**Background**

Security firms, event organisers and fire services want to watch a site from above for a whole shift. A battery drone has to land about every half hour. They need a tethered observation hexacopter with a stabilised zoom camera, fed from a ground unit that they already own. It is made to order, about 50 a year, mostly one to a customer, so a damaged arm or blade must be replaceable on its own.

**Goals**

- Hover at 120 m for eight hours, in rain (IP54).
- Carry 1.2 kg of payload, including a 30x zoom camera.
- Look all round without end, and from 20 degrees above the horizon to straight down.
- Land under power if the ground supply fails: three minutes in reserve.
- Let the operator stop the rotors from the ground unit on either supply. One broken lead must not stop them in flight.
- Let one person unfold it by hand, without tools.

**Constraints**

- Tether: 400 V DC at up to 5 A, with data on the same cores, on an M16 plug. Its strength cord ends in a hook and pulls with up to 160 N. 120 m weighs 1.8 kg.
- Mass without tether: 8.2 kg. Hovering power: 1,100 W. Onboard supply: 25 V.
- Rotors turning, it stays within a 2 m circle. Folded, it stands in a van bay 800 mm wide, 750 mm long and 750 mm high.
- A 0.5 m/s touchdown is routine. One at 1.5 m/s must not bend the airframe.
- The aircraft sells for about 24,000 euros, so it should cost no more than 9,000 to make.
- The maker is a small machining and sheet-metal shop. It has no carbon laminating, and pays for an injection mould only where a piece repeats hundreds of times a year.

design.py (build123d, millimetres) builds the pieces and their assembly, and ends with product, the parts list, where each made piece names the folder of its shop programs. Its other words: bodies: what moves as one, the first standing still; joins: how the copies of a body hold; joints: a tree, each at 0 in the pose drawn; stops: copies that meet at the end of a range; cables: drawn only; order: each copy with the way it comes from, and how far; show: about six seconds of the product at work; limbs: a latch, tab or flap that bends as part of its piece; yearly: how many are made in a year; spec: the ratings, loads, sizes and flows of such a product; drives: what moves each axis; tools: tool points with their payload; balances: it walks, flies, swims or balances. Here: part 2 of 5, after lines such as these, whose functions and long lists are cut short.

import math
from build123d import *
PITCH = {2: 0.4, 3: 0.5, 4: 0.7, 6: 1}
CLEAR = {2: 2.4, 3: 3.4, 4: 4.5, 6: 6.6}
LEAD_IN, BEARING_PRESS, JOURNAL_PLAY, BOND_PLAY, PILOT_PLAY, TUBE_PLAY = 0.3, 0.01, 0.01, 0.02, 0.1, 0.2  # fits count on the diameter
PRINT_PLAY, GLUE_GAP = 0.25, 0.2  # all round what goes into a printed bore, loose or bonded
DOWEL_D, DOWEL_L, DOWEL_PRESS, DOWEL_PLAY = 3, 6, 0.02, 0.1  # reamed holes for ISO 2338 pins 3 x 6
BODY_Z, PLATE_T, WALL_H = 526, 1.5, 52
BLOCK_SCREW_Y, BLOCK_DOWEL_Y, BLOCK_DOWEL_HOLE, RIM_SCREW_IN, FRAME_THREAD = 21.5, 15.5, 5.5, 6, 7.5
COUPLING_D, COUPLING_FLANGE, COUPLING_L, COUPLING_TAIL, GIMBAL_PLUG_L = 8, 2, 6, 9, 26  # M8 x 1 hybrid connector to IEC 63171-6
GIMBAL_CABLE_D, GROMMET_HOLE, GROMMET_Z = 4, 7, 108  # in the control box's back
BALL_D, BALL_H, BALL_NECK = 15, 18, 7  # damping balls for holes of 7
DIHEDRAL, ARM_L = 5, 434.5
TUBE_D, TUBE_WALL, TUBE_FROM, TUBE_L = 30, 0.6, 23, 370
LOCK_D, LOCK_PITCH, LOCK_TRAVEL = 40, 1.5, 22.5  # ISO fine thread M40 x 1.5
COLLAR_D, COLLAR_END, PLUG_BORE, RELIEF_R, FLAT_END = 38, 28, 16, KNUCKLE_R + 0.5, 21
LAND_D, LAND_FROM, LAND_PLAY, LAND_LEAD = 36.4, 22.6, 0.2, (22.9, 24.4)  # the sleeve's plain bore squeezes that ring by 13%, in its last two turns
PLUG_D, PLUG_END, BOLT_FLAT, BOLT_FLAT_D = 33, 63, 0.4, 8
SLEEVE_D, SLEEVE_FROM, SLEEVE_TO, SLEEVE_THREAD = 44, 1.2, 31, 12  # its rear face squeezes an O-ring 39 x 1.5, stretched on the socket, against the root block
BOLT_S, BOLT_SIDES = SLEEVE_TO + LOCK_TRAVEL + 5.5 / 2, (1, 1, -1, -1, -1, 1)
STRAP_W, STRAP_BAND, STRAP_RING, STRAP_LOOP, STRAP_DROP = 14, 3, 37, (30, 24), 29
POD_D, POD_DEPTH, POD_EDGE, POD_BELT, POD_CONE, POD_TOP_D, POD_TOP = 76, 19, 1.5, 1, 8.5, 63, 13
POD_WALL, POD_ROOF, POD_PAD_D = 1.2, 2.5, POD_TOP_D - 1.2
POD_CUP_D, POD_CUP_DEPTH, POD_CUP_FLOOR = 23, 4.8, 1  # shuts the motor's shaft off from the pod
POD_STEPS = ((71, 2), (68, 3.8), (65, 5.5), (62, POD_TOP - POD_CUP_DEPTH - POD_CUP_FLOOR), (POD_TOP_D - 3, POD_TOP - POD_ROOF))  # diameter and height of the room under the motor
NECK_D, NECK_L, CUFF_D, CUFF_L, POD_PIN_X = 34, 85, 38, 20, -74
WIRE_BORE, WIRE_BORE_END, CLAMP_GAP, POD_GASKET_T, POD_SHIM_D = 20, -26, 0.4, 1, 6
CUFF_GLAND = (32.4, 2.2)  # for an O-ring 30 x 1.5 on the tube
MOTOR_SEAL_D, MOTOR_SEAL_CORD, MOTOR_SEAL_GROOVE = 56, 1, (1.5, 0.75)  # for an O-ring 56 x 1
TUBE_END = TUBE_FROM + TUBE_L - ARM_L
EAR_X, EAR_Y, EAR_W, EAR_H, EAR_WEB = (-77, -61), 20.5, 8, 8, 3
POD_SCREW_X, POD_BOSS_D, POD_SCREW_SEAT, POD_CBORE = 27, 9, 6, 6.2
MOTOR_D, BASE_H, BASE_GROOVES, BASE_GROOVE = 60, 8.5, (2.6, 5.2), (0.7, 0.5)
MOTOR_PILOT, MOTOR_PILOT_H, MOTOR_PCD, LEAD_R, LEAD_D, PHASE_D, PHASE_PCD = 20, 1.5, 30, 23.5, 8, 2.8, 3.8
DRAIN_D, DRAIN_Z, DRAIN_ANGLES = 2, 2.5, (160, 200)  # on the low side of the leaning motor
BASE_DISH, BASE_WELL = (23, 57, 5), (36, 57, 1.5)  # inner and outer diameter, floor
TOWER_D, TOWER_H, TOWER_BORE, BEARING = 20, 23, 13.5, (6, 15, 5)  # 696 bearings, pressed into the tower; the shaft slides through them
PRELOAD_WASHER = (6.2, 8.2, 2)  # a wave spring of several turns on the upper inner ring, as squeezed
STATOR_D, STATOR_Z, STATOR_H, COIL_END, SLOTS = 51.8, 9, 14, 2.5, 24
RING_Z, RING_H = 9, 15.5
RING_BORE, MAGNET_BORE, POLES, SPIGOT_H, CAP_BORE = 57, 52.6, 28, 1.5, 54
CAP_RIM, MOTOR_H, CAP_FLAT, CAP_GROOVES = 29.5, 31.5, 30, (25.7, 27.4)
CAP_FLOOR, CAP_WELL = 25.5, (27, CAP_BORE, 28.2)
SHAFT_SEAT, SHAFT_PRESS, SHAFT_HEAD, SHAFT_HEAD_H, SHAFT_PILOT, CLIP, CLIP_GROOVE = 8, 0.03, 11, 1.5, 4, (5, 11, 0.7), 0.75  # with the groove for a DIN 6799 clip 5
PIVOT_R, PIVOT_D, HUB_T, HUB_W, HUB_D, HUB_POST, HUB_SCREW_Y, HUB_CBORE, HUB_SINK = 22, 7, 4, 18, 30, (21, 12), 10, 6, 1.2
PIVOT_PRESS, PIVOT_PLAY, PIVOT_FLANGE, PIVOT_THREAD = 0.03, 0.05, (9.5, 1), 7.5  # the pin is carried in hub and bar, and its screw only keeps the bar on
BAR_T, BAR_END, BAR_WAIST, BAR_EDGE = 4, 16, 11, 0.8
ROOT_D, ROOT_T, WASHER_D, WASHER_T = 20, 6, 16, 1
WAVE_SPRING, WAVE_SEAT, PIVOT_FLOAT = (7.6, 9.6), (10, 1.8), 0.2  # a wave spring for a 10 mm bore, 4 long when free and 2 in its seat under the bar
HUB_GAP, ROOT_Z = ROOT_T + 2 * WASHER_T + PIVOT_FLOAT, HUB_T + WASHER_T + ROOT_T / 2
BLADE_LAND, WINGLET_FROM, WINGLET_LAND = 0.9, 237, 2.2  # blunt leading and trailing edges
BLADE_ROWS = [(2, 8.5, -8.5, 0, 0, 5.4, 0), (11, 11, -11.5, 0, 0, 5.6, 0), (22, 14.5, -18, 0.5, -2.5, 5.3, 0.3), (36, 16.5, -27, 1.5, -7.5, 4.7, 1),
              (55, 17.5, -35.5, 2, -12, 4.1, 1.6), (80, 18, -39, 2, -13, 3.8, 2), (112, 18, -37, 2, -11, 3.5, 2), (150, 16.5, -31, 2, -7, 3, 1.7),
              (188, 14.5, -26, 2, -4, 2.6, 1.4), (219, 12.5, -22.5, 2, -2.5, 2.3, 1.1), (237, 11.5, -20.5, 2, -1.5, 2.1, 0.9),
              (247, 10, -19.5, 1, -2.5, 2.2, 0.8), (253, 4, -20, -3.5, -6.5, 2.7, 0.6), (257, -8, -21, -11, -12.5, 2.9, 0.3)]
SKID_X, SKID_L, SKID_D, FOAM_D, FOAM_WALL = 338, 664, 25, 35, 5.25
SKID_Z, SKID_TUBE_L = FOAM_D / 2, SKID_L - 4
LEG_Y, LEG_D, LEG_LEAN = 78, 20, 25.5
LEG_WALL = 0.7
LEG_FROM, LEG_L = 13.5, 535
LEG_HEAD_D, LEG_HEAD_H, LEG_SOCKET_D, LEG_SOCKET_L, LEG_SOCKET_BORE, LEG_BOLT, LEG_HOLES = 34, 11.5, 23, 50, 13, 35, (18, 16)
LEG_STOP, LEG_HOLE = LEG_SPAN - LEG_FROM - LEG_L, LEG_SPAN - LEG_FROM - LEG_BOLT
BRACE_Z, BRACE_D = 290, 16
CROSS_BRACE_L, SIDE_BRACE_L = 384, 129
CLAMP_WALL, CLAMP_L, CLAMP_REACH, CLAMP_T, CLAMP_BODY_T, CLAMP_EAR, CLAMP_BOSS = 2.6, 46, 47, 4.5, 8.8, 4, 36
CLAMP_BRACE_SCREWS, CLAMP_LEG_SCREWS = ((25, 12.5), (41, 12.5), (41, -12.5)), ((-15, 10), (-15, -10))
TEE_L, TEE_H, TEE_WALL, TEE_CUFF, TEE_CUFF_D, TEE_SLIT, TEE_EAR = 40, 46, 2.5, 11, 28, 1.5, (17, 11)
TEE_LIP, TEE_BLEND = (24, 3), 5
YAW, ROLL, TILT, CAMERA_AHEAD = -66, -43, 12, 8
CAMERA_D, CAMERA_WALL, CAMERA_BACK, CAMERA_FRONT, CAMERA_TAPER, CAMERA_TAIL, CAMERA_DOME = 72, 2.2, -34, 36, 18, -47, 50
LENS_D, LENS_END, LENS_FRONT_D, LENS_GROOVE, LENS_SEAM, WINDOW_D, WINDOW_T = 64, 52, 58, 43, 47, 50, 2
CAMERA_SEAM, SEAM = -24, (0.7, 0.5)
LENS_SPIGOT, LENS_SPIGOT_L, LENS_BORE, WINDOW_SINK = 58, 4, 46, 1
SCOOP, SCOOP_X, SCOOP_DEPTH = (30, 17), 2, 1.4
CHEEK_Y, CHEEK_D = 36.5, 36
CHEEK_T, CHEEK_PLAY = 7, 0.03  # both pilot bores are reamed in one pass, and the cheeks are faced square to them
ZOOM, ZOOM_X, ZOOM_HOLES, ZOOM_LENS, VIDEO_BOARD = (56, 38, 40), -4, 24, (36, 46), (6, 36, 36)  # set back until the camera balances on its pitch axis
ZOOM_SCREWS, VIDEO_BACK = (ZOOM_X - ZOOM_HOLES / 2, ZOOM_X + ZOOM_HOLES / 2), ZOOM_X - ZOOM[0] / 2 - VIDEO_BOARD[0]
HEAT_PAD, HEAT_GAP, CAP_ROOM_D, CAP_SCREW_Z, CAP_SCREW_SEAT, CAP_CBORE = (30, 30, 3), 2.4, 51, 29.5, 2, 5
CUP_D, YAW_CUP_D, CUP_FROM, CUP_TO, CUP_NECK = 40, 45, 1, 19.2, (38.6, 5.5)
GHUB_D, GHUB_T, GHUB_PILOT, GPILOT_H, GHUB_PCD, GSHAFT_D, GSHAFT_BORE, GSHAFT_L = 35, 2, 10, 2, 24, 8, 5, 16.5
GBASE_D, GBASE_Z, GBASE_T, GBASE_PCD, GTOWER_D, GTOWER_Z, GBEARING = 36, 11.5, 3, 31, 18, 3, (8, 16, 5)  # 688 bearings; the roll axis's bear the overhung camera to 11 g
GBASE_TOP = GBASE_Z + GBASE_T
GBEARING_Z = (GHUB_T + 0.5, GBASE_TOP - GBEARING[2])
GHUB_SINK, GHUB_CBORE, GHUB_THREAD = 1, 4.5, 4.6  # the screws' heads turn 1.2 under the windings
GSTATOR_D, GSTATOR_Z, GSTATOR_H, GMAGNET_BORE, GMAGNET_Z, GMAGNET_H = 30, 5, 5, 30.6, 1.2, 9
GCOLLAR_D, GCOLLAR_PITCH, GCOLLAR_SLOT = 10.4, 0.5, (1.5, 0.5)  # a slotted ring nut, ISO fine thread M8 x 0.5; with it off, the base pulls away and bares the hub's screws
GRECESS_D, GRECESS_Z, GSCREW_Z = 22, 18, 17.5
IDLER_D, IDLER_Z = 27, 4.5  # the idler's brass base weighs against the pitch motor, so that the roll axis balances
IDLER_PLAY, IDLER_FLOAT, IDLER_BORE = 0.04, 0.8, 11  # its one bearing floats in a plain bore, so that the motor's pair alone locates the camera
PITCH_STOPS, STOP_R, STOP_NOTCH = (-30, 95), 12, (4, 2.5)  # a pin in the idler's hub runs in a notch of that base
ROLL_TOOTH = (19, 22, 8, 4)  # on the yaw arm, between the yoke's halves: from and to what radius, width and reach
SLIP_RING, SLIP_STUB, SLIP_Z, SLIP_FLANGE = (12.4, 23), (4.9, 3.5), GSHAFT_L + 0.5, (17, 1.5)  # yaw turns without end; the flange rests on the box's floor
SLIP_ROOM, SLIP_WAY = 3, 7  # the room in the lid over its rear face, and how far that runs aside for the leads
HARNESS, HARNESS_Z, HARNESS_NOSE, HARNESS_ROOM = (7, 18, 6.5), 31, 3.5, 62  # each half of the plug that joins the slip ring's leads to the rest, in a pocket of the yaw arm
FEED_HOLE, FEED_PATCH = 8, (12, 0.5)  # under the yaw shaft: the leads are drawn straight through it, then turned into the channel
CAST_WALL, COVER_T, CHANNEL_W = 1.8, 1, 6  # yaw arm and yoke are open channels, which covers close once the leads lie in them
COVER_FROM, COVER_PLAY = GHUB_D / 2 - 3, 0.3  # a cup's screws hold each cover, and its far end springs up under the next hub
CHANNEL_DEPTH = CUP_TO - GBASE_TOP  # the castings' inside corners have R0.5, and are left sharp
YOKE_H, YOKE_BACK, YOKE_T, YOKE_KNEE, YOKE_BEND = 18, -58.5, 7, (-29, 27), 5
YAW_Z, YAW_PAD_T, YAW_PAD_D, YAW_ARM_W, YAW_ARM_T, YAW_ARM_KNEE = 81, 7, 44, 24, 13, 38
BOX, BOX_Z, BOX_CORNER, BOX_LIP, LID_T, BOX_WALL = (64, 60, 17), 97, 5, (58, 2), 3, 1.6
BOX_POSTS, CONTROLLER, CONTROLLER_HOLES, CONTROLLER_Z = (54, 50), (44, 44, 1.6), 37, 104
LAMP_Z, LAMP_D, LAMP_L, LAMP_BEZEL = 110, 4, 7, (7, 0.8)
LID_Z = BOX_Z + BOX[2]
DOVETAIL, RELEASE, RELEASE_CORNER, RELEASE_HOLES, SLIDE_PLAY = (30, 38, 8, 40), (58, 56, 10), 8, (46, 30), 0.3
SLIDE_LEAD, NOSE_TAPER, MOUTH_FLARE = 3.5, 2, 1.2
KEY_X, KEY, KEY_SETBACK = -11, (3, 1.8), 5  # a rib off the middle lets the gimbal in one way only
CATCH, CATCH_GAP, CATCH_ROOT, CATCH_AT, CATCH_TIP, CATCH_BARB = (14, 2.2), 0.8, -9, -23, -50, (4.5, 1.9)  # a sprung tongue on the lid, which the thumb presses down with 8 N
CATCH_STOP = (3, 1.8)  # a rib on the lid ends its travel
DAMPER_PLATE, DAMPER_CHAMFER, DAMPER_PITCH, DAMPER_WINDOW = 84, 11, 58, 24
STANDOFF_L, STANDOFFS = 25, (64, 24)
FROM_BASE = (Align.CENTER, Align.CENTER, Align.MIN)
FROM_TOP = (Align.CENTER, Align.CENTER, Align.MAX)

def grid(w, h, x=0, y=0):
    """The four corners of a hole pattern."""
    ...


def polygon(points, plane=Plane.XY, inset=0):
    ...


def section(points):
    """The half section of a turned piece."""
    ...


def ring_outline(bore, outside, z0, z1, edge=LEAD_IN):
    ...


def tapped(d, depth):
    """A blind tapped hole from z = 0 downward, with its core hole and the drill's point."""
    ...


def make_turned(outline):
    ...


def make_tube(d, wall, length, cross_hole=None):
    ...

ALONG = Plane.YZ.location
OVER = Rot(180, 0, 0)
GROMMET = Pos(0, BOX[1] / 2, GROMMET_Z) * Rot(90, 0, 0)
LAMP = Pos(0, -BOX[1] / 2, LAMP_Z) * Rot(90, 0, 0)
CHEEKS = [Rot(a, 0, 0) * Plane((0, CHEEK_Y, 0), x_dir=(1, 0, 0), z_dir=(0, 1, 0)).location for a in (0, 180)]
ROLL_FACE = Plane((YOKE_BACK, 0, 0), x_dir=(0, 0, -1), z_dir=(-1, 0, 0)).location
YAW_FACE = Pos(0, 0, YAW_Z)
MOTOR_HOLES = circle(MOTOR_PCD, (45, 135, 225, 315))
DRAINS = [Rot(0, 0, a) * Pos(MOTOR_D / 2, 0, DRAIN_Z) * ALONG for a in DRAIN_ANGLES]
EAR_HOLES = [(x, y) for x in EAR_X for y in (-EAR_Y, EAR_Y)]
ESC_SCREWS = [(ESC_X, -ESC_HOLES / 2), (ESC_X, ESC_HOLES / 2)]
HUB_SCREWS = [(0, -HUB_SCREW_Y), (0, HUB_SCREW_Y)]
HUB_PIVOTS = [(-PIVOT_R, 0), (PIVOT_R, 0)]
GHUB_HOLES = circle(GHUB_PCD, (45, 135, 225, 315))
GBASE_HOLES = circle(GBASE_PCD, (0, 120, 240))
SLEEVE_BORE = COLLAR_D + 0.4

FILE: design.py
SLEEVE_OUTLINE = [(LOCK_D / 2, SLEEVE_FROM), (SLEEVE_D / 2, SLEEVE_FROM, LEAD_IN), (SLEEVE_D / 2, SLEEVE_TO, 1), (PLUG_D / 2 + 0.15, SLEEVE_TO, LEAD_IN), (PLUG_D / 2 + 0.15, COLLAR_END, LEAD_IN),
                  ((LAND_D + LAND_PLAY) / 2, COLLAR_END), ((LAND_D + LAND_PLAY) / 2, LAND_LEAD[1]), (SLEEVE_BORE / 2, LAND_LEAD[0]), (SLEEVE_BORE / 2, SLEEVE_FROM + SLEEVE_THREAD), (LOCK_D / 2, SLEEVE_FROM + SLEEVE_THREAD)]


def make_lock_sleeve():
    with BuildPart() as sleeve:
        revolve(section(SLEEVE_OUTLINE), Axis.Z)
    return sleeve.part


POD_PIN_HOLE, POD_PIN_Z = DOWEL_D + 0.1, ARM_L + POD_PIN_X - TUBE_FROM


def make_arm_tube():
    """Bonded into its plug in a jig that holds the hole for the pod's pin upright."""
    with BuildPart() as tube:
        add(make_tube(TUBE_D, TUBE_WALL, TUBE_L, BOLT_S - TUBE_FROM))
        with Locations(Pos(0, 0, POD_PIN_Z) * Rot(-90, 0, 0)):
            Cylinder(POD_PIN_HOLE / 2, TUBE_D, align=FROM_BASE, mode=Mode.SUBTRACT)
    return tube.part


def make_blade_strap():
    """A rubber ring on the tube, with a loop that holds the folded blades and a tab to pull it by."""
    with BuildPart() as strap:
        with BuildSketch():
            with Locations((0, -STRAP_DROP)):
                Ellipse(*STRAP_LOOP)
                with Locations(Pos(STRAP_LOOP[0] - 2, 11) * Rot(0, 0, 25)):
                    RectangleRounded(14, 5, 2)
                Ellipse(STRAP_LOOP[0] - STRAP_BAND, STRAP_LOOP[1] - STRAP_BAND, mode=Mode.SUBTRACT)
            Circle(STRAP_RING / 2)
            Circle(TUBE_D / 2 - 0.3, mode=Mode.SUBTRACT)
        extrude(amount=STRAP_W / 2, both=True)
    return strap.part


# Motor pod: two halves that clamp the tube; the arm lies along -x

def pod_neck():
    """The neck with its cuff and clamp ears, for both halves."""
    with BuildPart() as neck:
        with BuildSketch():
            with BuildLine():
                Polyline((0, 0), (0, NECK_D / 2), (CUFF_L - NECK_L + 2, NECK_D / 2), (CUFF_L - NECK_L, CUFF_D / 2), (-NECK_L, CUFF_D / 2), (-NECK_L, 0), close=True)
            make_face()
        revolve(axis=Axis.X)
        with BuildSketch():
            with Locations([(x, 0) for x in EAR_X]):
                SlotCenterToCenter(2 * EAR_Y, EAR_W, rotation=90)
        extrude(amount=EAR_H, both=True)
        with Locations((sum(EAR_X) / 2, 0)):
            Box(EAR_X[1] - EAR_X[0], 2 * EAR_Y + 2, 2 * EAR_WEB)
    return neck.part


def pod_way():
    """The seat of the tube and its O-ring, the way of the wires, and the gap that lets the halves squeeze the tube and the gasket."""
    with BuildPart() as way:
        with Locations(Pos(TUBE_END, 0, 0) * ALONG):
            Cylinder(TUBE_D / 2, NECK_L, align=FROM_TOP)
            Cylinder(WIRE_BORE / 2, WIRE_BORE_END - TUBE_END, align=FROM_BASE)
        with Locations(Pos(-NECK_L, 0, 0) * ALONG):
            Cylinder(CUFF_GLAND[0] / 2, 2 * CUFF_GLAND[1])
        Box(3 * NECK_L, 2 * POD_D, 2 * CLAMP_GAP)
    return way.part


def pod_room(d):
    """The plan of the room inside, less the boss for the outer screw."""
    with BuildSketch() as room:
        Circle(d / 2)
        with Locations((POD_SCREW_X + POD_D / 2, 0)):
            SlotCenterToCenter(POD_D, POD_BOSS_D, mode=Mode.SUBTRACT)
        offset(amount=-4.2)
        offset(amount=4.2)
    return room.sketch


def make_pod_top():
    with BuildPart() as top:
        add(pod_neck())
        split(bisect_by=Plane.XY, keep=Keep.TOP)
        with Locations((0, 0, POD_TOP)):
            Cylinder(POD_PAD_D / 2, 10, align=FROM_BASE, mode=Mode.SUBTRACT)
        revolve(section([(0, 0), (POD_D / 2, 0), (POD_D / 2, POD_BELT), (POD_TOP_D / 2, POD_CONE), (POD_TOP_D / 2, POD_TOP), (0, POD_TOP)]), Axis.Z)
        for d, h in POD_STEPS:
            extrude(pod_room(d), amount=h, dir=(0, 0, 1), mode=Mode.SUBTRACT)
        add(pod_way(), mode=Mode.SUBTRACT)
        with Locations((0, 0, POD_TOP)):
            Cylinder(POD_CUP_D / 2, POD_CUP_DEPTH + POD_CUP_FLOOR, align=FROM_TOP)
            Cylinder(MOTOR_PILOT / 2, POD_CUP_DEPTH, align=FROM_TOP, mode=Mode.SUBTRACT)
        revolve(section(ring_outline(MOTOR_SEAL_D, MOTOR_SEAL_D + 2 * MOTOR_SEAL_GROOVE[0], POD_TOP - MOTOR_SEAL_GROOVE[1], POD_TOP, 0)), Axis.Z, mode=Mode.SUBTRACT)
        with Locations((-LEAD_R, 0)):
            Cylinder(LEAD_D / 2, 2 * POD_TOP, mode=Mode.SUBTRACT)
        with Locations((POD_PIN_X, 0)):
            Cylinder((DOWEL_D - DOWEL_PRESS) / 2, CUFF_D, align=FROM_BASE, mode=Mode.SUBTRACT)
        with Locations(MOTOR_HOLES + EAR_HOLES):
            Cylinder(CLEAR[3] / 2, 2 * POD_TOP, mode=Mode.SUBTRACT)
        with Locations(Pos(POD_SCREW_X, 0) * OVER):
            add(tapped(3, FRAME_THREAD), mode=Mode.SUBTRACT)
    return top.part


def make_pod_bottom():
    with BuildPart() as bottom:
        add(pod_neck())
        split(bisect_by=Plane.XY, keep=Keep.BOTTOM)
        revolve(section([(0, -POD_DEPTH), (POD_D / 2, -POD_DEPTH, POD_EDGE), (POD_D / 2, 0), (0, 0)]), Axis.Z)
        extrude(pod_room(POD_D - 2 * POD_WALL), amount=POD_DEPTH - POD_WALL, dir=(0, 0, -1), mode=Mode.SUBTRACT)
        add(pod_way(), mode=Mode.SUBTRACT)
        with Locations(EAR_HOLES):
            Cylinder(1.5, 2 * EAR_H, mode=Mode.SUBTRACT)
        with Locations(ESC_SCREWS + [(POD_SCREW_X, 0)]):
            Cylinder(CLEAR[3] / 2, 2 * POD_DEPTH, mode=Mode.SUBTRACT)
        with Locations((POD_SCREW_X, 0, -POD_SCREW_SEAT)):
            Cylinder(POD_CBORE / 2, POD_DEPTH, align=FROM_TOP, mode=Mode.SUBTRACT)
    return bottom.part


def make_pod_gasket():
    """Runs round the pod and along both sides of the tube; the clamp screws keep it in place."""
    inward = (Align.MAX, Align.CENTER)
    with BuildPart() as gasket:
        with BuildSketch():
            Circle(POD_D / 2 - 0.2)
            Rectangle(NECK_L - CUFF_GLAND[1], NECK_D - 0.2, align=inward)
            with Locations([(x, 0) for x in EAR_X]):
                SlotCenterToCenter(2 * EAR_Y, EAR_W - 0.4, rotation=90)
            add(pod_room(POD_STEPS[0][0]), mode=Mode.SUBTRACT)
            Rectangle(NECK_L, WIRE_BORE, align=inward, mode=Mode.SUBTRACT)
            with Locations((TUBE_END, 0)):
                Rectangle(NECK_L, TUBE_D, align=inward, mode=Mode.SUBTRACT)
            with Locations(EAR_HOLES):
                Circle(CLEAR[3] / 2, mode=Mode.SUBTRACT)
            with Locations((POD_SCREW_X, 0)):
                Circle(POD_SHIM_D / 2, mode=Mode.SUBTRACT)
        extrude(amount=POD_GASKET_T)
    return gasket.part


# Motor

SEAT_R, JOURNAL_R, PRESS_R = (BEARING[1] - BEARING_PRESS) / 2, (BEARING[0] - JOURNAL_PLAY) / 2, (SHAFT_SEAT + SHAFT_PRESS) / 2


def rim_grooves(heights):
    return [p for z in heights for p in ((MOTOR_D / 2, z), (MOTOR_D / 2 - BASE_GROOVE[1], z), (MOTOR_D / 2 - BASE_GROOVE[1], z + BASE_GROOVE[0]), (MOTOR_D / 2, z + BASE_GROOVE[0]))]


BASE_OUTLINE = [(SEAT_R, -MOTOR_PILOT_H, LEAD_IN), ((MOTOR_PILOT - PILOT_PLAY) / 2, -MOTOR_PILOT_H, LEAD_IN), ((MOTOR_PILOT - PILOT_PLAY) / 2, 0), (MOTOR_D / 2, 0, LEAD_IN),
                *rim_grooves(BASE_GROOVES), (MOTOR_D / 2, BASE_H, LEAD_IN), (BASE_DISH[0] / 2, BASE_H), (BASE_DISH[0] / 2, STATOR_Z), (TOWER_D / 2 - 0.02, STATOR_Z), (TOWER_D / 2 - 0.02, TOWER_H, 0.5),
                (SEAT_R, TOWER_H, LEAD_IN), (SEAT_R, TOWER_H - BEARING[2]), (TOWER_BORE / 2, TOWER_H - BEARING[2]),
                (TOWER_BORE / 2, BEARING[2] - MOTOR_PILOT_H), (SEAT_R, BEARING[2] - MOTOR_PILOT_H)]


def make_motor_base():
    with BuildPart() as base:
        revolve(section(BASE_OUTLINE), Axis.Z)
        for inner, outer, floor in (BASE_DISH, BASE_WELL):
            revolve(section(ring_outline(inner, outer, floor, BASE_H + 1, 0)), Axis.Z, mode=Mode.SUBTRACT)
        with Locations(MOTOR_HOLES):
            Cylinder(1.5, 2 * BASE_H, mode=Mode.SUBTRACT)
        with Locations((-LEAD_R, 0)):
            Cylinder(LEAD_D / 2, 2 * BASE_H, mode=Mode.SUBTRACT)
        with Locations(DRAINS):
            Cylinder(DRAIN_D / 2, 2 * DRAIN_D, mode=Mode.SUBTRACT)
    return base.part


RING_TOP = RING_Z + RING_H
RING_OUTLINE = ring_outline(RING_BORE, MOTOR_D, RING_Z, RING_TOP)
CAP_OUTLINE = [(SHAFT_SEAT / 2, CAP_FLOOR), (CAP_BORE / 2, CAP_FLOOR), (CAP_BORE / 2, RING_TOP - SPIGOT_H), (RING_BORE / 2 - 0.02, RING_TOP - SPIGOT_H, LEAD_IN), (RING_BORE / 2 - 0.02, RING_TOP),
               (MOTOR_D / 2, RING_TOP, LEAD_IN), *rim_grooves(CAP_GROOVES), (MOTOR_D / 2, CAP_RIM, 0.6), (CAP_FLAT / 2, MOTOR_H), (SHAFT_HEAD / 2 + 0.25, MOTOR_H),
               (SHAFT_HEAD / 2 + 0.25, MOTOR_H - SHAFT_HEAD_H), (SHAFT_SEAT / 2, MOTOR_H - SHAFT_HEAD_H, LEAD_IN)]
CLIP_Z, SHOULDER_H = -MOTOR_PILOT_H - CLIP[2], TOWER_H + PRELOAD_WASHER[2]
SHAFT_OUTLINE = [(0, CLIP_Z - 2), (JOURNAL_R, CLIP_Z - 2, 0.5), (JOURNAL_R, -MOTOR_PILOT_H - CLIP_GROOVE), (CLIP[0] / 2, -MOTOR_PILOT_H - CLIP_GROOVE), (CLIP[0] / 2, -MOTOR_PILOT_H), (JOURNAL_R, -MOTOR_PILOT_H),
                 (JOURNAL_R, SHOULDER_H), (PRESS_R, SHOULDER_H, LEAD_IN), (PRESS_R, MOTOR_H - SHAFT_HEAD_H), (SHAFT_HEAD / 2, MOTOR_H - SHAFT_HEAD_H),
                 (SHAFT_HEAD / 2, MOTOR_H - 0.5), (SHAFT_PILOT / 2 - 0.02, MOTOR_H - 0.5, 0.5), (SHAFT_PILOT / 2 - 0.02, MOTOR_H + 3, LEAD_IN), (0, MOTOR_H + 3)]


def make_motor_ring():
    return make_turned(RING_OUTLINE)


def make_motor_shaft():
    return make_turned(SHAFT_OUTLINE)


def make_motor_cap():
    with BuildPart() as cap:
        revolve(section(CAP_OUTLINE), Axis.Z)
        revolve(section(ring_outline(CAP_WELL[0], CAP_WELL[1], CAP_FLOOR - 1, CAP_WELL[2], 0)), Axis.Z, mode=Mode.SUBTRACT)
        with Locations(HUB_SCREWS):
            Cylinder(1.5, MOTOR_H, align=FROM_BASE, mode=Mode.SUBTRACT)
    return cap.part


# Propeller

def make_hub():
    with BuildPart() as hub:
        with BuildSketch() as plan:
            SlotCenterToCenter(2 * PIVOT_R, HUB_W)
            Circle(HUB_D / 2)
            fillet([v for v in plan.vertices() if abs(v.X) < HUB_D / 2 and abs(v.Y) > 1], 6)
        extrude(amount=HUB_T)
        with BuildSketch():
            RectangleRounded(*HUB_POST, 3)
        extrude(amount=HUB_T + HUB_GAP)
        Cylinder(SHAFT_PILOT / 2, HUB_T + HUB_GAP, align=FROM_BASE, mode=Mode.SUBTRACT)
        with Locations(HUB_PIVOTS):
            Cylinder(PIVOT_D / 2, HUB_T, align=FROM_BASE, mode=Mode.SUBTRACT)
            Cylinder(PIVOT_FLANGE[0] / 2 + 0.25, PIVOT_FLANGE[1], align=FROM_BASE, mode=Mode.SUBTRACT)
        with Locations([(x, y, HUB_T) for x, y in HUB_SCREWS]):
            CounterBoreHole(CLEAR[3] / 2, HUB_CBORE / 2, HUB_SINK)
    return hub.part


def make_hub_bar():
    with BuildPart() as bar:
        with BuildSketch() as plan:
            Rectangle(2 * PIVOT_R, BAR_WAIST)
            with Locations(HUB_PIVOTS):
                Circle(BAR_END / 2)
            fillet([v for v in plan.vertices() if abs(v.X) < PIVOT_R and abs(v.Y) > 1], 10)
        extrude(amount=BAR_T)
        chamfer(bar.edges().group_by(Axis.Z)[-1], BAR_EDGE)
        with Locations(HUB_PIVOTS):
            Cylinder(PIVOT_D / 2, BAR_T, align=FROM_BASE, mode=Mode.SUBTRACT)
            Cylinder(WAVE_SEAT[0] / 2, WAVE_SEAT[1], align=FROM_BASE, mode=Mode.SUBTRACT)
    return bar.part


PIVOT_H = HUB_T + HUB_GAP + BAR_T
PIVOT_OUTLINE = [(0, 0), (PIVOT_FLANGE[0] / 2, 0), (PIVOT_FLANGE[0] / 2, PIVOT_FLANGE[1]), ((PIVOT_D + PIVOT_PRESS) / 2, PIVOT_FLANGE[1]), ((PIVOT_D + PIVOT_PRESS) / 2, HUB_T - 0.3),
                 ((PIVOT_D - PIVOT_PLAY) / 2, HUB_T), ((PIVOT_D - PIVOT_PLAY) / 2, PIVOT_H, LEAD_IN), (0, PIVOT_H)]


def make_pivot_pin():
    """Pressed into the hub from below, up to its flange."""
    with BuildPart() as pin:
        revolve(section(PIVOT_OUTLINE), Axis.Z)
        Cylinder((4 - PITCH[4]) / 2, PIVOT_H, align=FROM_BASE, mode=Mode.SUBTRACT)
        with Locations((0, 0, PIVOT_H)):
            Cylinder(2, PIVOT_THREAD, align=FROM_TOP, mode=Mode.SUBTRACT)
    return pin.part

def airfoil(x, lead_y, trail_y, lead_z, trail_z, thick, camber):
    chord, belly, arch = (0, 0.03, 0.35, 0.7, 1), (0, 0.9, 1.6, 0.55, 0), (0, 0.3, 1.7, 1.2, 0)
    land = BLADE_LAND + (WINGLET_LAND - BLADE_LAND) * max(0, (x - WINGLET_FROM) / (BLADE_ROWS[-1][0] - WINGLET_FROM))
    upper, lower = ([(lead_y + (trail_y - lead_y) * f, lead_z + (trail_z - lead_z) * f + camber * a + side * (land + (thick - land) * b) / 2)
                     for f, b, a in zip(chord, belly, arch)] for side in (1, -1))
    with BuildSketch(Plane.YZ.offset(x)) as foil:
        with BuildLine():
            Bezier(*upper)
            Line(upper[-1], lower[-1])
            Bezier(*lower[::-1])
            Line(lower[0], upper[0])
        make_face()
    return foil.sketch


def make_left_blade():
    """Turns anticlockwise, seen from above."""
    with BuildPart() as blade:
        loft([airfoil(*row) for row in BLADE_ROWS])
        revolve(section([(0, -ROOT_T / 2), (ROOT_D / 2, -ROOT_T / 2, 0.6), (ROOT_D / 2, ROOT_T / 2, 0.6), (0, ROOT_T / 2)]).rotate(Axis.Z, 120), Axis.Z)
        Cylinder(PIVOT_D / 2 + 0.1, 2 * ROOT_T, mode=Mode.SUBTRACT)
    return blade.part


def make_right_blade():
    with BuildPart() as blade:
        mirror(make_left_blade(), about=Plane.XZ)
    return blade.part


def make_pivot_washer():
    return make_turned(ring_outline(PIVOT_D + 0.3, WASHER_D, 0, WASHER_T, 0))


# Landing gear

LEG_HEAD_TOP = LEG_HEAD_D / 2 * math.tan(math.radians(LEG_LEAN)) + 0.5
LEG_SOCKET_OUTLINE = [((LEG_D + TUBE_PLAY) / 2, -LEG_SOCKET_L, 0.5), (LEG_SOCKET_D / 2, -LEG_SOCKET_L, LEAD_IN), (LEG_SOCKET_D / 2, -LEG_HEAD_H - 8), (LEG_HEAD_D / 2, -LEG_HEAD_H),
                      (LEG_HEAD_D / 2, LEG_HEAD_TOP), (LEG_SOCKET_BORE / 2, LEG_HEAD_TOP), (LEG_SOCKET_BORE / 2, -LEG_STOP), ((LEG_D + TUBE_PLAY) / 2, -LEG_STOP)]
LEG_FACE = Rot(0, LEG_LEAN, 0)


def make_leg_socket():
    with BuildPart() as socket:
        revolve(section(LEG_SOCKET_OUTLINE), Axis.Z)
        split(bisect_by=Plane(LEG_FACE), keep=Keep.BOTTOM)
        with Locations([LEG_FACE * Pos(p) for p in grid(*LEG_HOLES)]):
            add(tapped(3, FRAME_THREAD), mode=Mode.SUBTRACT)
        with Locations(Pos(0, 0, -LEG_BOLT) * Rot(90, 0, 0)):
            Cylinder(CLEAR[3] / 2, LEG_HEAD_D, mode=Mode.SUBTRACT)
    return socket.part


def make_leg():
    return make_tube(LEG_D, LEG_WALL, LEG_L, LEG_HOLE)


def make_skid():
    return make_tube(SKID_D, TUBE_WALL, SKID_TUBE_L)


def make_brace(length):
    return make_tube(BRACE_D, TUBE_WALL, length)


def make_skid_sleeve(length):
    return make_tube(FOAM_D, FOAM_WALL, length)


def clamp_screws(hand):
    lean = Rot(0, 0, -LEG_LEAN)
    return [(x, hand * y) for x, y in [*CLAMP_BRACE_SCREWS, *(tuple((lean * Pos(p)).position)[:2] for p in CLAMP_LEG_SCREWS)]]


def make_brace_clamp(hand, inner):
    """Half of the clamp between a leg and a cross brace, split at z = 0; the inner half has the side brace's socket."""
    leg = Rot(0, 0, -hand * LEG_LEAN) * Rot(90, 0, 0)
    flange = CLAMP_BODY_T if inner else CLAMP_T
    with BuildPart() as clamp:
        with Locations(leg):
            Cylinder(LEG_D / 2 + CLAMP_WALL, CLAMP_L)
        with Locations(ALONG):
            Cylinder(BRACE_D / 2 + CLAMP_WALL, CLAMP_REACH, align=FROM_BASE)
        with BuildSketch():
            with Locations((CLAMP_REACH / 2, 0)):
                RectangleRounded(CLAMP_REACH - 2, 2 * (CLAMP_BRACE_SCREWS[0][1] + CLAMP_EAR), CLAMP_EAR)
            with Locations(Rot(0, 0, -hand * LEG_LEAN) * Pos(CLAMP_LEG_SCREWS[0][0] / 2, 0)):
                RectangleRounded(2 * CLAMP_EAR - CLAMP_LEG_SCREWS[0][0], 2 * (CLAMP_LEG_SCREWS[0][1] + CLAMP_EAR), CLAMP_EAR)
        extrude(amount=flange)
        if inner:
            Cylinder(BRACE_D / 2 + CLAMP_WALL + 0.5, CLAMP_BOSS, align=FROM_BASE)
            with Locations((0, 0, LEG_Y - SIDE_BRACE_L / 2)):
                Cylinder(BRACE_D / 2 + GLUE_GAP, CLAMP_BOSS, align=FROM_BASE, mode=Mode.SUBTRACT)
        split(bisect_by=Plane.XY.offset(CLAMP_GAP), keep=Keep.TOP)
        with Locations(leg):
            Cylinder(LEG_D / 2, 2 * CLAMP_L, mode=Mode.SUBTRACT)
        with Locations(ALONG):
            Cylinder(BRACE_D / 2, 2 * CLAMP_REACH, align=FROM_BASE, mode=Mode.SUBTRACT)
        with Locations(clamp_screws(hand)):
            Cylinder(1.15 if inner else 1.6, 2 * flange, mode=Mode.SUBTRACT)
    return clamp.part


TEE_SCREW = Pos(-TEE_EAR[0], 0, TEE_H - TEE_CUFF / 2) * Rot(90, 0, 0)


def make_skid_tee():
    top = TEE_H + TEE_LIP[1]
    with BuildPart() as tee:
        Cylinder(SKID_D / 2 + TEE_WALL, TEE_L, rotation=(90, 0, 0))
        revolve(section([(0, 0), (LEG_D / 2 + TEE_WALL, 0), (LEG_D / 2 + TEE_WALL, TEE_H - TEE_CUFF), (TEE_CUFF_D / 2, TEE_H - TEE_CUFF, 0.8), (TEE_CUFF_D / 2, TEE_H, 0.8),
                         (TEE_LIP[0] / 2, TEE_H), (TEE_LIP[0] / 2, top, 0.5), (0, top)]), Axis.Z)
        fillet([e for e in tee.edges() if e.geom_type not in (GeomType.LINE, GeomType.CIRCLE)], TEE_BLEND)
        with BuildSketch(Plane.XZ):
            with Locations((-TEE_EAR[0] / 2, TEE_H - TEE_CUFF / 2)):
                SlotCenterToCenter(TEE_EAR[0], TEE_CUFF - 2)
        extrude(amount=TEE_EAR[1] / 2, both=True)
        Cylinder(SKID_D / 2 + GLUE_GAP, 2 * TEE_L, rotation=(90, 0, 0), mode=Mode.SUBTRACT)
        revolve(section([(0, LEG_FROM), (LEG_D / 2, LEG_FROM), (LEG_D / 2, top - 0.6), (LEG_D / 2 + 0.6, top), (0, top)]), Axis.Z, mode=Mode.SUBTRACT)
        Cylinder(LEG_D / 2 - 2, TEE_H, align=FROM_BASE, mode=Mode.SUBTRACT)
        with Locations((0, 0, TEE_H / 2 - 2)):
            Box(TEE_L, TEE_SLIT, TEE_H, align=(Align.MAX, Align.CENTER, Align.MIN), mode=Mode.SUBTRACT)
        with Locations(TEE_SCREW):
            Cylinder(CLEAR[3] / 2, TEE_EAR[1], mode=Mode.SUBTRACT)
    return tee.part


# Gimbal mount

def make_upper_damper_plate():
    with BuildPart() as plate:
        with BuildSketch():
            Rectangle(STANDOFFS[0] + 12, DAMPER_PITCH + 10)
            with Locations(grid(DAMPER_PITCH, DAMPER_PITCH)):
                Circle(11)
            with Locations(grid(DAMPER_PITCH, DAMPER_PITCH)):
                Circle(BALL_NECK / 2, mode=Mode.SUBTRACT)
            with Locations(grid(*STANDOFFS)):
                Circle(CLEAR[3] / 2, mode=Mode.SUBTRACT)
            RectangleRounded(36, 36, 8, mode=Mode.SUBTRACT)
            Rectangle(2 * COUPLING_D, DAMPER_PITCH, align=(Align.CENTER, Align.MIN), mode=Mode.SUBTRACT)  # way of the gimbal's plug
        extrude(amount=PLATE_T)
    return plate.part


def make_lower_damper_plate():
    with BuildPart() as plate:
        with BuildSketch() as plan:
            Rectangle(DAMPER_PLATE, DAMPER_PLATE)
            chamfer(plan.vertices(), DAMPER_CHAMFER)
            with Locations(grid(DAMPER_PITCH, DAMPER_PITCH)):
                Circle(BALL_NECK / 2, mode=Mode.SUBTRACT)
            with Locations(grid(*RELEASE_HOLES)):
                Circle(1.6, mode=Mode.SUBTRACT)
            Circle(DAMPER_WINDOW / 2, mode=Mode.SUBTRACT)
        extrude(amount=PLATE_T)
    return plate.part


def dovetail(y, play=0, wider=0, lower=0):
    """The slide's section at y."""
    foot, head, high, _ = DOVETAIL
    top = head / 2 - (head - foot) / 2 * lower / high + wider
    return polygon([(-foot / 2 - wider, 0), (foot / 2 + wider, 0), (top, high - lower), (-top, high - lower)], Plane.XZ.offset(-y), -play)


LOCK_SCREW = Pos(RELEASE[0] / 2, 0, (DOVETAIL[2] + SLIDE_PLAY) / 2) * Rot(0, 90, 0)


def make_quick_release():
    """The receiver under the damper plate; the gimbal slides in from the front."""
    with BuildPart() as release:
        with BuildSketch(Plane.XY.offset(SLIDE_PLAY)) as plan:
            Rectangle(*RELEASE[:2])
            chamfer(plan.vertices(), RELEASE_CORNER)
        extrude(amount=RELEASE[2] - SLIDE_PLAY)
        mouth, roof = -RELEASE[1] / 2, DOVETAIL[2] + SLIDE_PLAY
        extrude(dovetail(DOVETAIL[3] / 2, SLIDE_PLAY), amount=RELEASE[1], dir=(0, -1, 0), mode=Mode.SUBTRACT)
        loft([dovetail(mouth, SLIDE_PLAY, MOUTH_FLARE), dovetail(mouth + SLIDE_LEAD, SLIDE_PLAY)], mode=Mode.SUBTRACT)
        with Locations((KEY_X, mouth + KEY_SETBACK, roof)):
            Box(KEY[0], DOVETAIL[3] / 2 - mouth - KEY_SETBACK, KEY[1], align=(Align.CENTER, Align.MIN, Align.MAX))
        with Locations((0, CATCH_AT - SLIDE_PLAY, roof)):
            Box(CATCH[0] + 2 * CATCH_GAP, CATCH_BARB[0] + 2 * CATCH_GAP, RELEASE[2], align=(Align.CENTER, Align.MIN, Align.MIN), mode=Mode.SUBTRACT)
        with Locations([(x, y, RELEASE[2]) for x, y in grid(*RELEASE_HOLES)]):
            Hole(1.15, 9)
        with Locations(LOCK_SCREW):
            Hole(CLEAR[3] / 2, RELEASE[0] / 2 - 10)
    return release.part


def box_plan(inset=0):
    with BuildSketch() as plan:
        Rectangle(*BOX[:2])
        chamfer(plan.vertices(), BOX_CORNER)
        if inset:
            offset(amount=-inset, kind=Kind.INTERSECTION)
    return plan.sketch


INSERT_X, SLIP_TOP = DOVETAIL[0] / 2, YAW_Z + SLIP_Z + SLIP_RING[1]


def make_box_lid():
    with BuildPart() as lid:
        extrude(box_plan(), amount=LID_T)
        nose, top, lift = DOVETAIL[3] / 2, LID_T + DOVETAIL[2], Pos(0, 0, LID_T)
        loft([s.moved(lift) for s in (dovetail(-nose), dovetail(nose - SLIDE_LEAD), dovetail(nose, 0, -NOSE_TAPER, NOSE_TAPER))], ruled=True)
        with Locations((KEY_X, 0, top)):
            Box(KEY[0] + 2 * SLIDE_PLAY, DOVETAIL[3], KEY[1], align=FROM_TOP, mode=Mode.SUBTRACT)
        with Locations((0, CATCH_ROOT, top)):
            Box(CATCH[0] + 2 * CATCH_GAP, nose, DOVETAIL[2] - 2, align=(Align.CENTER, Align.MAX, Align.MAX), mode=Mode.SUBTRACT)
        tongue = [(CATCH_ROOT, top - CATCH[1]), (CATCH_ROOT, top), (CATCH_AT + CATCH_BARB[0], top), (CATCH_AT + 0.8, top + CATCH_BARB[1]), (CATCH_AT, top + CATCH_BARB[1]), (CATCH_AT, top),
                  (CATCH_TIP + 2, top), (CATCH_TIP + 1.4, top + 1), (CATCH_TIP, top + 1), (CATCH_TIP, top - CATCH[1])]
        extrude(polygon(tongue, Plane.YZ), amount=CATCH[0] / 2, both=True)
        with Locations((0, -BOX[1] / 2, LID_T)):
            Box(CATCH[0], *CATCH_STOP, align=(Align.CENTER, Align.MIN, Align.MIN))
        with BuildSketch():
            with Locations((0, SLIP_WAY / 2)):
                SlotCenterToCenter(SLIP_WAY, SLIP_RING[0] + 1, rotation=90)
        extrude(amount=SLIP_TOP + SLIP_ROOM - LID_Z, mode=Mode.SUBTRACT)
        with Locations([(x, y, LID_T) for x, y in grid(*BOX_POSTS)]):
            CounterBoreHole(1.25, 2.3, 1.8)
        with Locations(Pos(0, 0, LID_T) * LOCK_SCREW):
            Cylinder(2, 2 * (RELEASE[0] / 2 - INSERT_X + 6), mode=Mode.SUBTRACT)
    return lid.part


# Gimbal modules: z runs along the axis, from the face that the hub is screwed to

def cup_room(play, recess):
    """The room for a module in the link that carries it, with the holes for the base's screws."""
    with BuildPart() as room:
        r = GBASE_D / 2 + play
        revolve(section([(0, 0), (r + 0.5, 0), (r + 0.5, CUP_FROM), (r, CUP_FROM + 0.5), (r, GBASE_TOP), (GRECESS_D / 2, GBASE_TOP), (GRECESS_D / 2, recess), (0, recess)]), Axis.Z)
        with Locations([(x, y, GBASE_TOP) for x, y in GBASE_HOLES]):
            Cylinder(CLEAR[2] / 2, CUP_TO - GBASE_TOP, align=FROM_BASE)
    return room.part


def hub_seat():
    """The pilot bore and the holes for the tapping screws under a hub, in nylon."""
    with BuildPart() as seat:
        Cylinder((GHUB_PILOT + CHEEK_PLAY) / 2, CHEEK_T + 2, align=FROM_TOP)
        with Locations(GHUB_HOLES):
            Cylinder(0.9, 6.2, align=FROM_TOP)
    return seat.part


def tapped_hub_seat():
    """The same in metal."""
    with BuildPart() as seat:
        Cylinder((GHUB_PILOT + PILOT_PLAY) / 2, CHANNEL_DEPTH, align=FROM_TOP)
        with Locations(GHUB_HOLES):
            add(tapped(2, GHUB_THREAD))
    return seat.part


CUP_OUTLINE = [(0, CUP_FROM), (CUP_NECK[0] / 2, CUP_FROM), (CUP_NECK[0] / 2, CUP_NECK[1]), (CUP_D / 2, CUP_NECK[1], LEAD_IN), (CUP_D / 2, CUP_TO - COVER_T), (0, CUP_TO - COVER_T)]
YAW_CUP_OUTLINE = [(0, CUP_FROM), (YAW_CUP_D / 2, CUP_FROM, LEAD_IN), (YAW_CUP_D / 2, CUP_TO, 1), (0, CUP_TO)]
# The outer rings are bonded in the base. The collar clamps the inner rings on a spacer, which is lapped shorter than the base's shoulder until the pair has no play
GSHOULDER = (GBEARING_Z[0] + GBEARING[2], GBEARING_Z[1])
GSEAT_R, GJOURNAL_R = (GBEARING[1] + BOND_PLAY) / 2, (GSHAFT_D - BOND_PLAY) / 2
GHUB_OUTLINE = [(GSHAFT_BORE / 2, -GPILOT_H, 0.5), (GHUB_PILOT / 2, -GPILOT_H, LEAD_IN), (GHUB_PILOT / 2, 0), (GHUB_D / 2, 0), (GHUB_D / 2, GMAGNET_Z), (GMAGNET_BORE / 2 - 0.02, GMAGNET_Z),
                (GMAGNET_BORE / 2 - 0.02, GHUB_T, LEAD_IN), (GCOLLAR_D / 2, GHUB_T), (GCOLLAR_D / 2, GBEARING_Z[0]), (GJOURNAL_R, GBEARING_Z[0]), (GJOURNAL_R, GSHAFT_L, LEAD_IN), (GSHAFT_BORE / 2, GSHAFT_L, 0.5)]
GBASE_OUTLINE = [(GSEAT_R, GTOWER_Z, LEAD_IN), (GTOWER_D / 2 - 0.02, GTOWER_Z, LEAD_IN), (GTOWER_D / 2 - 0.02, GSTATOR_Z + GSTATOR_H), (GTOWER_D / 2 + 1, GSTATOR_Z + GSTATOR_H), (GTOWER_D / 2 + 1, GBASE_Z),
                 (GBASE_D / 2, GBASE_Z), (GBASE_D / 2, GBASE_TOP, 0.5), (GSEAT_R, GBASE_TOP, LEAD_IN), (GSEAT_R, GSHOULDER[1]), (GSEAT_R - 0.5, GSHOULDER[1]),
                 (GSEAT_R - 0.5, GSHOULDER[0]), (GSEAT_R, GSHOULDER[0])]
IDLER_SEAT_R, IDLER_SEAT_TOP = (GBEARING[1] + IDLER_PLAY) / 2, GSHOULDER[0] + IDLER_FLOAT
IDLER_OUTLINE = [(IDLER_SEAT_R, GTOWER_Z, LEAD_IN), (GTOWER_D / 2, GTOWER_Z, LEAD_IN), (GTOWER_D / 2, IDLER_Z), (IDLER_D / 2, IDLER_Z, LEAD_IN), (IDLER_D / 2, GBASE_Z), *GBASE_OUTLINE[5:7],
                 (IDLER_BORE / 2, GBASE_TOP, LEAD_IN), (IDLER_BORE / 2, IDLER_SEAT_TOP), (IDLER_SEAT_R, IDLER_SEAT_TOP)]
GCOLLAR_OUTLINE = ring_outline(GSHAFT_D, GCOLLAR_D, GBASE_TOP, GSHAFT_L, 0)
GSPACER_OUTLINE = ring_outline(GSHAFT_D + PILOT_PLAY, GCOLLAR_D, *GSHOULDER, 0)
NOTCH_SPARE = math.degrees((STOP_NOTCH[0] - DOWEL_D) / 2 / STOP_R)
NOTCH_ENDS = (NOTCH_SPARE - PITCH_STOPS[1], -NOTCH_SPARE - PITCH_STOPS[0])
GLEAD = (-12, 0, 2.5)  # the stator leads' hole


def make_gimbal_hub():
    with BuildPart() as hub:
        revolve(section(GHUB_OUTLINE), Axis.Z)
        with Locations([(x, y, GHUB_T) for x, y in GHUB_HOLES]):
            CounterBoreHole(CLEAR[2] / 2, GHUB_CBORE / 2, GHUB_SINK)
        with Locations((STOP_R, 0)):
            Cylinder((DOWEL_D - DOWEL_PRESS) / 2, 2 * GHUB_T, mode=Mode.SUBTRACT)
    return hub.part


def make_gimbal_base():
    with BuildPart() as base:
        revolve(section(GBASE_OUTLINE), Axis.Z)
        with Locations([(x, y, GBASE_Z) for x, y in GBASE_HOLES]):
            Cylinder(1, GBASE_T, align=FROM_BASE, mode=Mode.SUBTRACT)
        with Locations((*GLEAD[:2], GBASE_Z)):
            Cylinder(GLEAD[2] / 2, GBASE_T, align=FROM_BASE, mode=Mode.SUBTRACT)
    return base.part


def make_idler_base():
    with BuildPart() as base:
        revolve(section(IDLER_OUTLINE), Axis.Z)
        with BuildSketch(Plane.XY.offset(IDLER_Z)):
            with BuildLine(mode=Mode.PRIVATE):
                path = CenterArc((0, 0), STOP_R, NOTCH_ENDS[0], NOTCH_ENDS[1] - NOTCH_ENDS[0])
            SlotArc(path, STOP_NOTCH[0])
        extrude(amount=STOP_NOTCH[1], dir=(0, 0, 1), mode=Mode.SUBTRACT)
        with Locations([(x, y, GBASE_Z) for x, y in GBASE_HOLES]):
            Cylinder(1, GBASE_T, align=FROM_BASE, mode=Mode.SUBTRACT)
    return base.part


def make_gimbal_collar():
    with BuildPart() as collar:
        revolve(section(GCOLLAR_OUTLINE), Axis.Z)
        with Locations((0, 0, GSHAFT_L)):
            Box(2 * GCOLLAR_D, *GCOLLAR_SLOT, align=FROM_TOP, mode=Mode.SUBTRACT)
    return collar.part


def make_bearing_spacer():
    return make_turned(GSPACER_OUTLINE)


def make_control_box():
    floor = YAW_Z + CUP_TO
    with BuildPart() as box:
        extrude(box_plan().moved(Pos(0, 0, BOX_Z)), amount=BOX[2])
        add(make_turned(YAW_CUP_OUTLINE).moved(YAW_FACE))
        revolve(section([(0, BOX_Z - BOX_LIP[1]), (BOX_LIP[0] / 2, BOX_Z - BOX_LIP[1], 1), (BOX_LIP[0] / 2, BOX_Z), (0, BOX_Z)]), Axis.Z)
        extrude(box_plan(BOX_WALL).moved(Pos(0, 0, floor)), amount=BOX[2], mode=Mode.SUBTRACT)
        with Locations([(x, y, floor) for x, y in grid(*BOX_POSTS)]):
            Cylinder(3.2, LID_Z - floor, align=FROM_BASE)
        with Locations([(x, y, floor) for x, y in grid(CONTROLLER_HOLES, CONTROLLER_HOLES)]):
            Cylinder(2.6, CONTROLLER_Z - floor, align=FROM_BASE)
        with Locations([(x, y, LID_Z) for x, y in grid(*BOX_POSTS)]):
            Hole(0.9, 6.5)
        with Locations([(x, y, CONTROLLER_Z) for x, y in grid(CONTROLLER_HOLES, CONTROLLER_HOLES)]):
            Hole(0.9, 5.6)
        add(cup_room(PRINT_PLAY, GRECESS_Z).moved(YAW_FACE), mode=Mode.SUBTRACT)
        with Locations([(x, y, floor) for x, y in GBASE_HOLES]):
            Hole(GHUB_CBORE / 2, CUP_TO - GSCREW_Z)
        with Locations((0, 0, floor)):
            Hole(SLIP_RING[0] / 2 + GLUE_GAP, 4)
        with Locations((GLEAD[0], 0, floor), (0, GLEAD[0], floor)):
            Hole(1.8, CHANNEL_DEPTH)
        with Locations(LAMP):
            Cylinder(LAMP_D / 2 + GLUE_GAP, 3 * BOX_WALL, mode=Mode.SUBTRACT)
        with Locations(GROMMET):
            Cylinder(GROMMET_HOLE / 2, 3 * BOX_WALL, mode=Mode.SUBTRACT)
    return box.part


YAW_BACK = CAMERA_AHEAD + YOKE_BACK - CUP_TO


def yaw_arm_band(outer, inner, foot):
    """The side view of the yaw arm between two depths under its back."""
    radius = YAW_Z - YAW_ARM_KNEE
    bend_x = YAW_BACK + radius
    with BuildSketch(Plane.XZ) as band:
        with BuildLine():
            for upright, level in (outer, inner):
                Line((YAW_BACK + upright, foot), (YAW_BACK + upright, YAW_ARM_KNEE + upright - level))
                RadiusArc((YAW_BACK + upright, YAW_ARM_KNEE + upright - level), (bend_x, YAW_Z - level), radius - upright)
                Line((bend_x, YAW_Z - level), (0, YAW_Z - level))
            Line((YAW_BACK + outer[0], foot), (YAW_BACK + inner[0], foot))
            Line((0, YAW_Z - outer[1]), (0, YAW_Z - inner[1]))
        make_face()
    return band.sketch


ROLL_MOTOR = Pos(CAMERA_AHEAD, 0, 0) * ROLL_FACE
HARNESS_AT = Pos(YAW_BACK + YAW_ARM_T - CAST_WALL - HARNESS[0] / 2, 0, HARNESS_Z)


def round_yaw_hub(r):
    """The yaw arm's cover and its rebate stop this far from the yaw axis."""
    return make_turned([(0, YAW_Z - 2 * YAW_PAD_T), (r, YAW_Z - 2 * YAW_PAD_T), (r, YAW_Z + 1), (0, YAW_Z + 1)])


def yaw_arm_channel():
    """The narrow way that runs from end to end."""
    with BuildPart() as channel:
        extrude(yaw_arm_band((-1, -1), (CHANNEL_DEPTH, YAW_PAD_T - CAST_WALL), 0), amount=CHANNEL_W / 2, both=True)
    return channel.part


def make_yaw_arm():
    """The pocket is short, so that the arm is stiff in torsion without its cover."""
    rebate = (COVER_T, COVER_T + COVER_PLAY)
    with BuildPart() as arm:
        extrude(yaw_arm_band(rebate, (YAW_ARM_T, YAW_PAD_T), 0), amount=YAW_ARM_W / 2, both=True)
        revolve(section([(0, YAW_Z - YAW_PAD_T), (YAW_PAD_D / 2, YAW_Z - YAW_PAD_T, 1), (YAW_PAD_D / 2, YAW_Z), (0, YAW_Z)]), Axis.Z)
        with BuildPart(mode=Mode.SUBTRACT):
            extrude(yaw_arm_band((-1, -1), (YAW_ARM_T - CAST_WALL, YAW_PAD_T - CAST_WALL), CUP_D / 2 + 0.5), amount=YAW_ARM_W / 2 - CAST_WALL, both=True)
            split(bisect_by=Plane.XY.offset(HARNESS_ROOM), keep=Keep.BOTTOM)
            extrude(yaw_arm_band((-1, -1), rebate, 0), amount=YAW_ARM_W / 2, both=True)
            add(round_yaw_hub(COVER_FROM), mode=Mode.SUBTRACT)
        inner, outer, wide, reach = ROLL_TOOTH
        with Locations(ROLL_MOTOR):
            add(make_turned(CUP_OUTLINE))
            with Locations((-inner, 0, -reach)):
                Box(outer - inner, wide, reach + CUP_TO - YAW_ARM_T, align=(Align.MAX, Align.CENTER, Align.MIN))
            add(cup_room(PILOT_PLAY / 2, CUP_TO), mode=Mode.SUBTRACT)
        add(yaw_arm_channel(), mode=Mode.SUBTRACT)
        with Locations(YAW_FACE):
            add(tapped_hub_seat(), mode=Mode.SUBTRACT)
            Hole(FEED_HOLE / 2, YAW_PAD_T)
    return arm.part


def cup_cover():
    with BuildPart() as cover:
        with BuildSketch(Plane.XY.offset(CUP_TO)):
            Circle(CUP_D / 2)
        extrude(amount=-COVER_T)
    return cover.part


def cover_holes():
    """For the screws that hold a module's base and the cover."""
    with BuildPart() as holes:
        with Locations([(x, y, CUP_TO) for x, y in GBASE_HOLES]):
            Cylinder(CLEAR[2] / 2, 4 * COVER_T)
    return holes.part


def make_arm_cover():
    with BuildPart() as cover:
        extrude(yaw_arm_band((0, 0), (COVER_T, COVER_T), 0), amount=YAW_ARM_W / 2 - GLUE_GAP, both=True)
        add(round_yaw_hub(COVER_FROM + GLUE_GAP), mode=Mode.SUBTRACT)
        with Locations(ROLL_MOTOR):
            add(cup_cover())
            add(cover_holes(), mode=Mode.SUBTRACT)
    return cover.part


YOKE_OUT = CHEEK_Y + CUP_TO
YOKE_OUTSIDE = [(YOKE_KNEE[0], YOKE_OUT), (YOKE_BACK, YOKE_KNEE[1])]


def yoke_plan(depth):
    """All that lies deeper than this under the yoke's outer face."""
    with BuildSketch() as plan:
        add(polygon([(CUP_D, -CUP_D), (CUP_D, YOKE_OUT), *YOKE_OUTSIDE, (YOKE_BACK, -CUP_D)], inset=depth))
        fillet([v for v in plan.vertices() if v.X < 0 < v.Y], max(YOKE_BEND - depth, 2))
    return plan.sketch


def yoke_band(outer, inner, high, y0=PRINT_PLAY, x1=0):
    """The yoke between two depths under its outer face, from y0 at its back to x1 at its side."""
    with BuildPart() as band:
        with BuildSketch():
            add(yoke_plan(outer))
            add(yoke_plan(inner), mode=Mode.SUBTRACT)
            with Locations((x1, y0)):
                Rectangle(2 * YOKE_OUT, 2 * YOKE_OUT, align=(Align.MAX, Align.MIN), mode=Mode.INTERSECT)
        extrude(amount=high / 2, both=True)
    return band.part


def yoke_channel():
    return yoke_band(-1, CHANNEL_DEPTH, CHANNEL_W, 0)


def make_yoke_half():
    with BuildPart() as yoke:
        with Locations(ROLL_FACE):
            Cylinder(GHUB_D / 2 + 0.5, YOKE_T, align=FROM_TOP)
        split(bisect_by=Plane.XZ.offset(-PRINT_PLAY), keep=Keep.BOTTOM)
        add(yoke_band(0, YOKE_T, YOKE_H))
        add(yoke_band(-1, COVER_T, 2 * YOKE_H, COVER_FROM), mode=Mode.SUBTRACT)
        with Locations((YOKE_BACK, COVER_FROM)):
            Box(COVER_T + COVER_PLAY, YOKE_OUT, 2 * YOKE_H, align=(Align.MIN, Align.MIN, Align.CENTER), mode=Mode.SUBTRACT)
        add(yoke_band(-1, YOKE_T - CAST_WALL, YOKE_H - 2 * CAST_WALL, YOKE_KNEE[1] + 2, -CUP_D / 2 - 0.5), mode=Mode.SUBTRACT)
        add(make_turned(CUP_OUTLINE).moved(CHEEKS[0]))
        add(cup_room(PILOT_PLAY / 2, CUP_TO).moved(CHEEKS[0]), mode=Mode.SUBTRACT)
        add(yoke_channel(), mode=Mode.SUBTRACT)
        add(tapped_hub_seat().moved(ROLL_FACE), mode=Mode.SUBTRACT)
    return yoke.part


def make_yoke_cover():
    with BuildPart() as cover:
        add(yoke_band(0, COVER_T, YOKE_H, COVER_FROM + GLUE_GAP))
        with Locations(CHEEKS[0]):
            add(cup_cover())
            add(cover_holes(), mode=Mode.SUBTRACT)
    return cover.part


# Camera

CAP_SCREWS = [(0, -CAP_SCREW_Z), (0, CAP_SCREW_Z)]


def make_camera_shell():
    r = CAMERA_D / 2
    with BuildPart() as shell:
        with BuildSketch():
            with BuildLine():
                Polyline((CAMERA_FRONT, LENS_D / 2), (CAMERA_FRONT, 0), (CAMERA_BACK, 0), (CAMERA_BACK, r), (CAMERA_TAPER - 8, r))
                TangentArc((CAMERA_TAPER - 8, r), (CAMERA_FRONT, LENS_D / 2), tangent=(1, 0))
            make_face()
        revolve(axis=Axis.X)
        with BuildPart(mode=Mode.SUBTRACT):
            with BuildSketch(Plane.XY.offset(r / 2)):
                with Locations((SCOOP_X, 0)):
                    Ellipse(*SCOOP)
            extrude(amount=r)
            with Locations(Pos(SCOOP_X - SCOOP[0] - 1, 0, 0) * ALONG):
                Cone(r - SCOOP_DEPTH, r + 0.6, 2 * SCOOP[0] + 2, align=FROM_BASE, mode=Mode.SUBTRACT)
        add(make_turned(ring_outline(CAMERA_D - 2 * SEAM[1], CAMERA_D + 1, CAMERA_SEAM - SEAM[0], CAMERA_SEAM, 0)).moved(ALONG), mode=Mode.SUBTRACT)
        with Locations(CHEEKS):
            Cylinder(CHEEK_D / 2, 10, align=FROM_TOP)
        with BuildPart(mode=Mode.SUBTRACT):
            with BuildSketch():
                add(polygon([(CAMERA_BACK, 0), (CAMERA_BACK, r - CAMERA_WALL), (CAMERA_TAPER - 6, r - CAMERA_WALL), (CAMERA_FRONT - LENS_SPIGOT_L, LENS_SPIGOT / 2 + PRINT_PLAY),
                             (CAMERA_FRONT, LENS_SPIGOT / 2 + PRINT_PLAY), (CAMERA_FRONT, 0)]))
            revolve(axis=Axis.X)
            with Locations(CHEEKS):
                Cylinder(GHUB_PCD / 2 + 3, CHEEK_T, align=FROM_TOP, mode=Mode.SUBTRACT)
            with Locations((CAMERA_BACK, 0, -ZOOM[2] / 2)):
                Box(ZOOM_SCREWS[1] + 5 - CAMERA_BACK, 8, r, align=(Align.MIN, Align.CENTER, Align.MAX), mode=Mode.SUBTRACT)
            with Locations((CAMERA_BACK, 0, CAP_SCREW_Z - 3)):
                Box(9, 6, r, align=(Align.MIN, Align.CENTER, Align.MIN), mode=Mode.SUBTRACT)
        with Locations(CHEEKS):
            add(hub_seat(), mode=Mode.SUBTRACT)
        with Locations([Pos(x, 0, -ZOOM[2] / 2 - 5) * OVER for x in ZOOM_SCREWS]):
            Hole(CLEAR[2] / 2, 6)
            Cylinder(2.4, r, align=FROM_BASE, mode=Mode.SUBTRACT)
        with Locations([Pos(CAMERA_BACK, y, z) * Rot(0, -90, 0) for y, z in CAP_SCREWS]):
            Hole(0.9, 6)
    return shell.part


CAP_R, TAIL_R, CAP_ROOM_X = CAMERA_D / 2 - 0.2, math.sqrt(CAMERA_DOME ** 2 - CAMERA_TAIL ** 2), VIDEO_BACK - HEAT_GAP
CAP_FACE = [(TAIL_R, CAMERA_TAIL), (0, CAMERA_TAIL), (0, CAMERA_BACK), (CAP_R, CAMERA_BACK), (CAP_R, -math.sqrt(CAMERA_DOME ** 2 - CAP_R ** 2))]

def make_camera_cap():
    """The video board's heat sink, and the counterweight to the lens; z runs along the lens."""
    with BuildPart() as cap:
        with BuildSketch(Plane.XZ):
            with BuildLine():
                Polyline(*CAP_FACE)
                RadiusArc(CAP_FACE[-1], CAP_FACE[0], CAMERA_DOME)
            make_face()
        revolve(axis=Axis.Z)
        with Locations((0, 0, CAP_ROOM_X)):
            Cylinder(CAP_ROOM_D / 2, CAMERA_BACK - CAP_ROOM_X, align=FROM_BASE, mode=Mode.SUBTRACT)
        with Locations([(x, y, CAMERA_BACK - CAP_SCREW_SEAT) for x, y in CAP_SCREWS]):
            Cylinder(1.25, CAP_SCREW_SEAT, align=FROM_BASE, mode=Mode.SUBTRACT)
            Cylinder(CAP_CBORE / 2, CAMERA_BACK - CAMERA_TAIL, align=FROM_TOP, mode=Mode.SUBTRACT)
    return cap.part


WINDOW_X, LENS_NOSE_R = LENS_END - WINDOW_SINK - WINDOW_T, LENS_D / 2 - 1.2
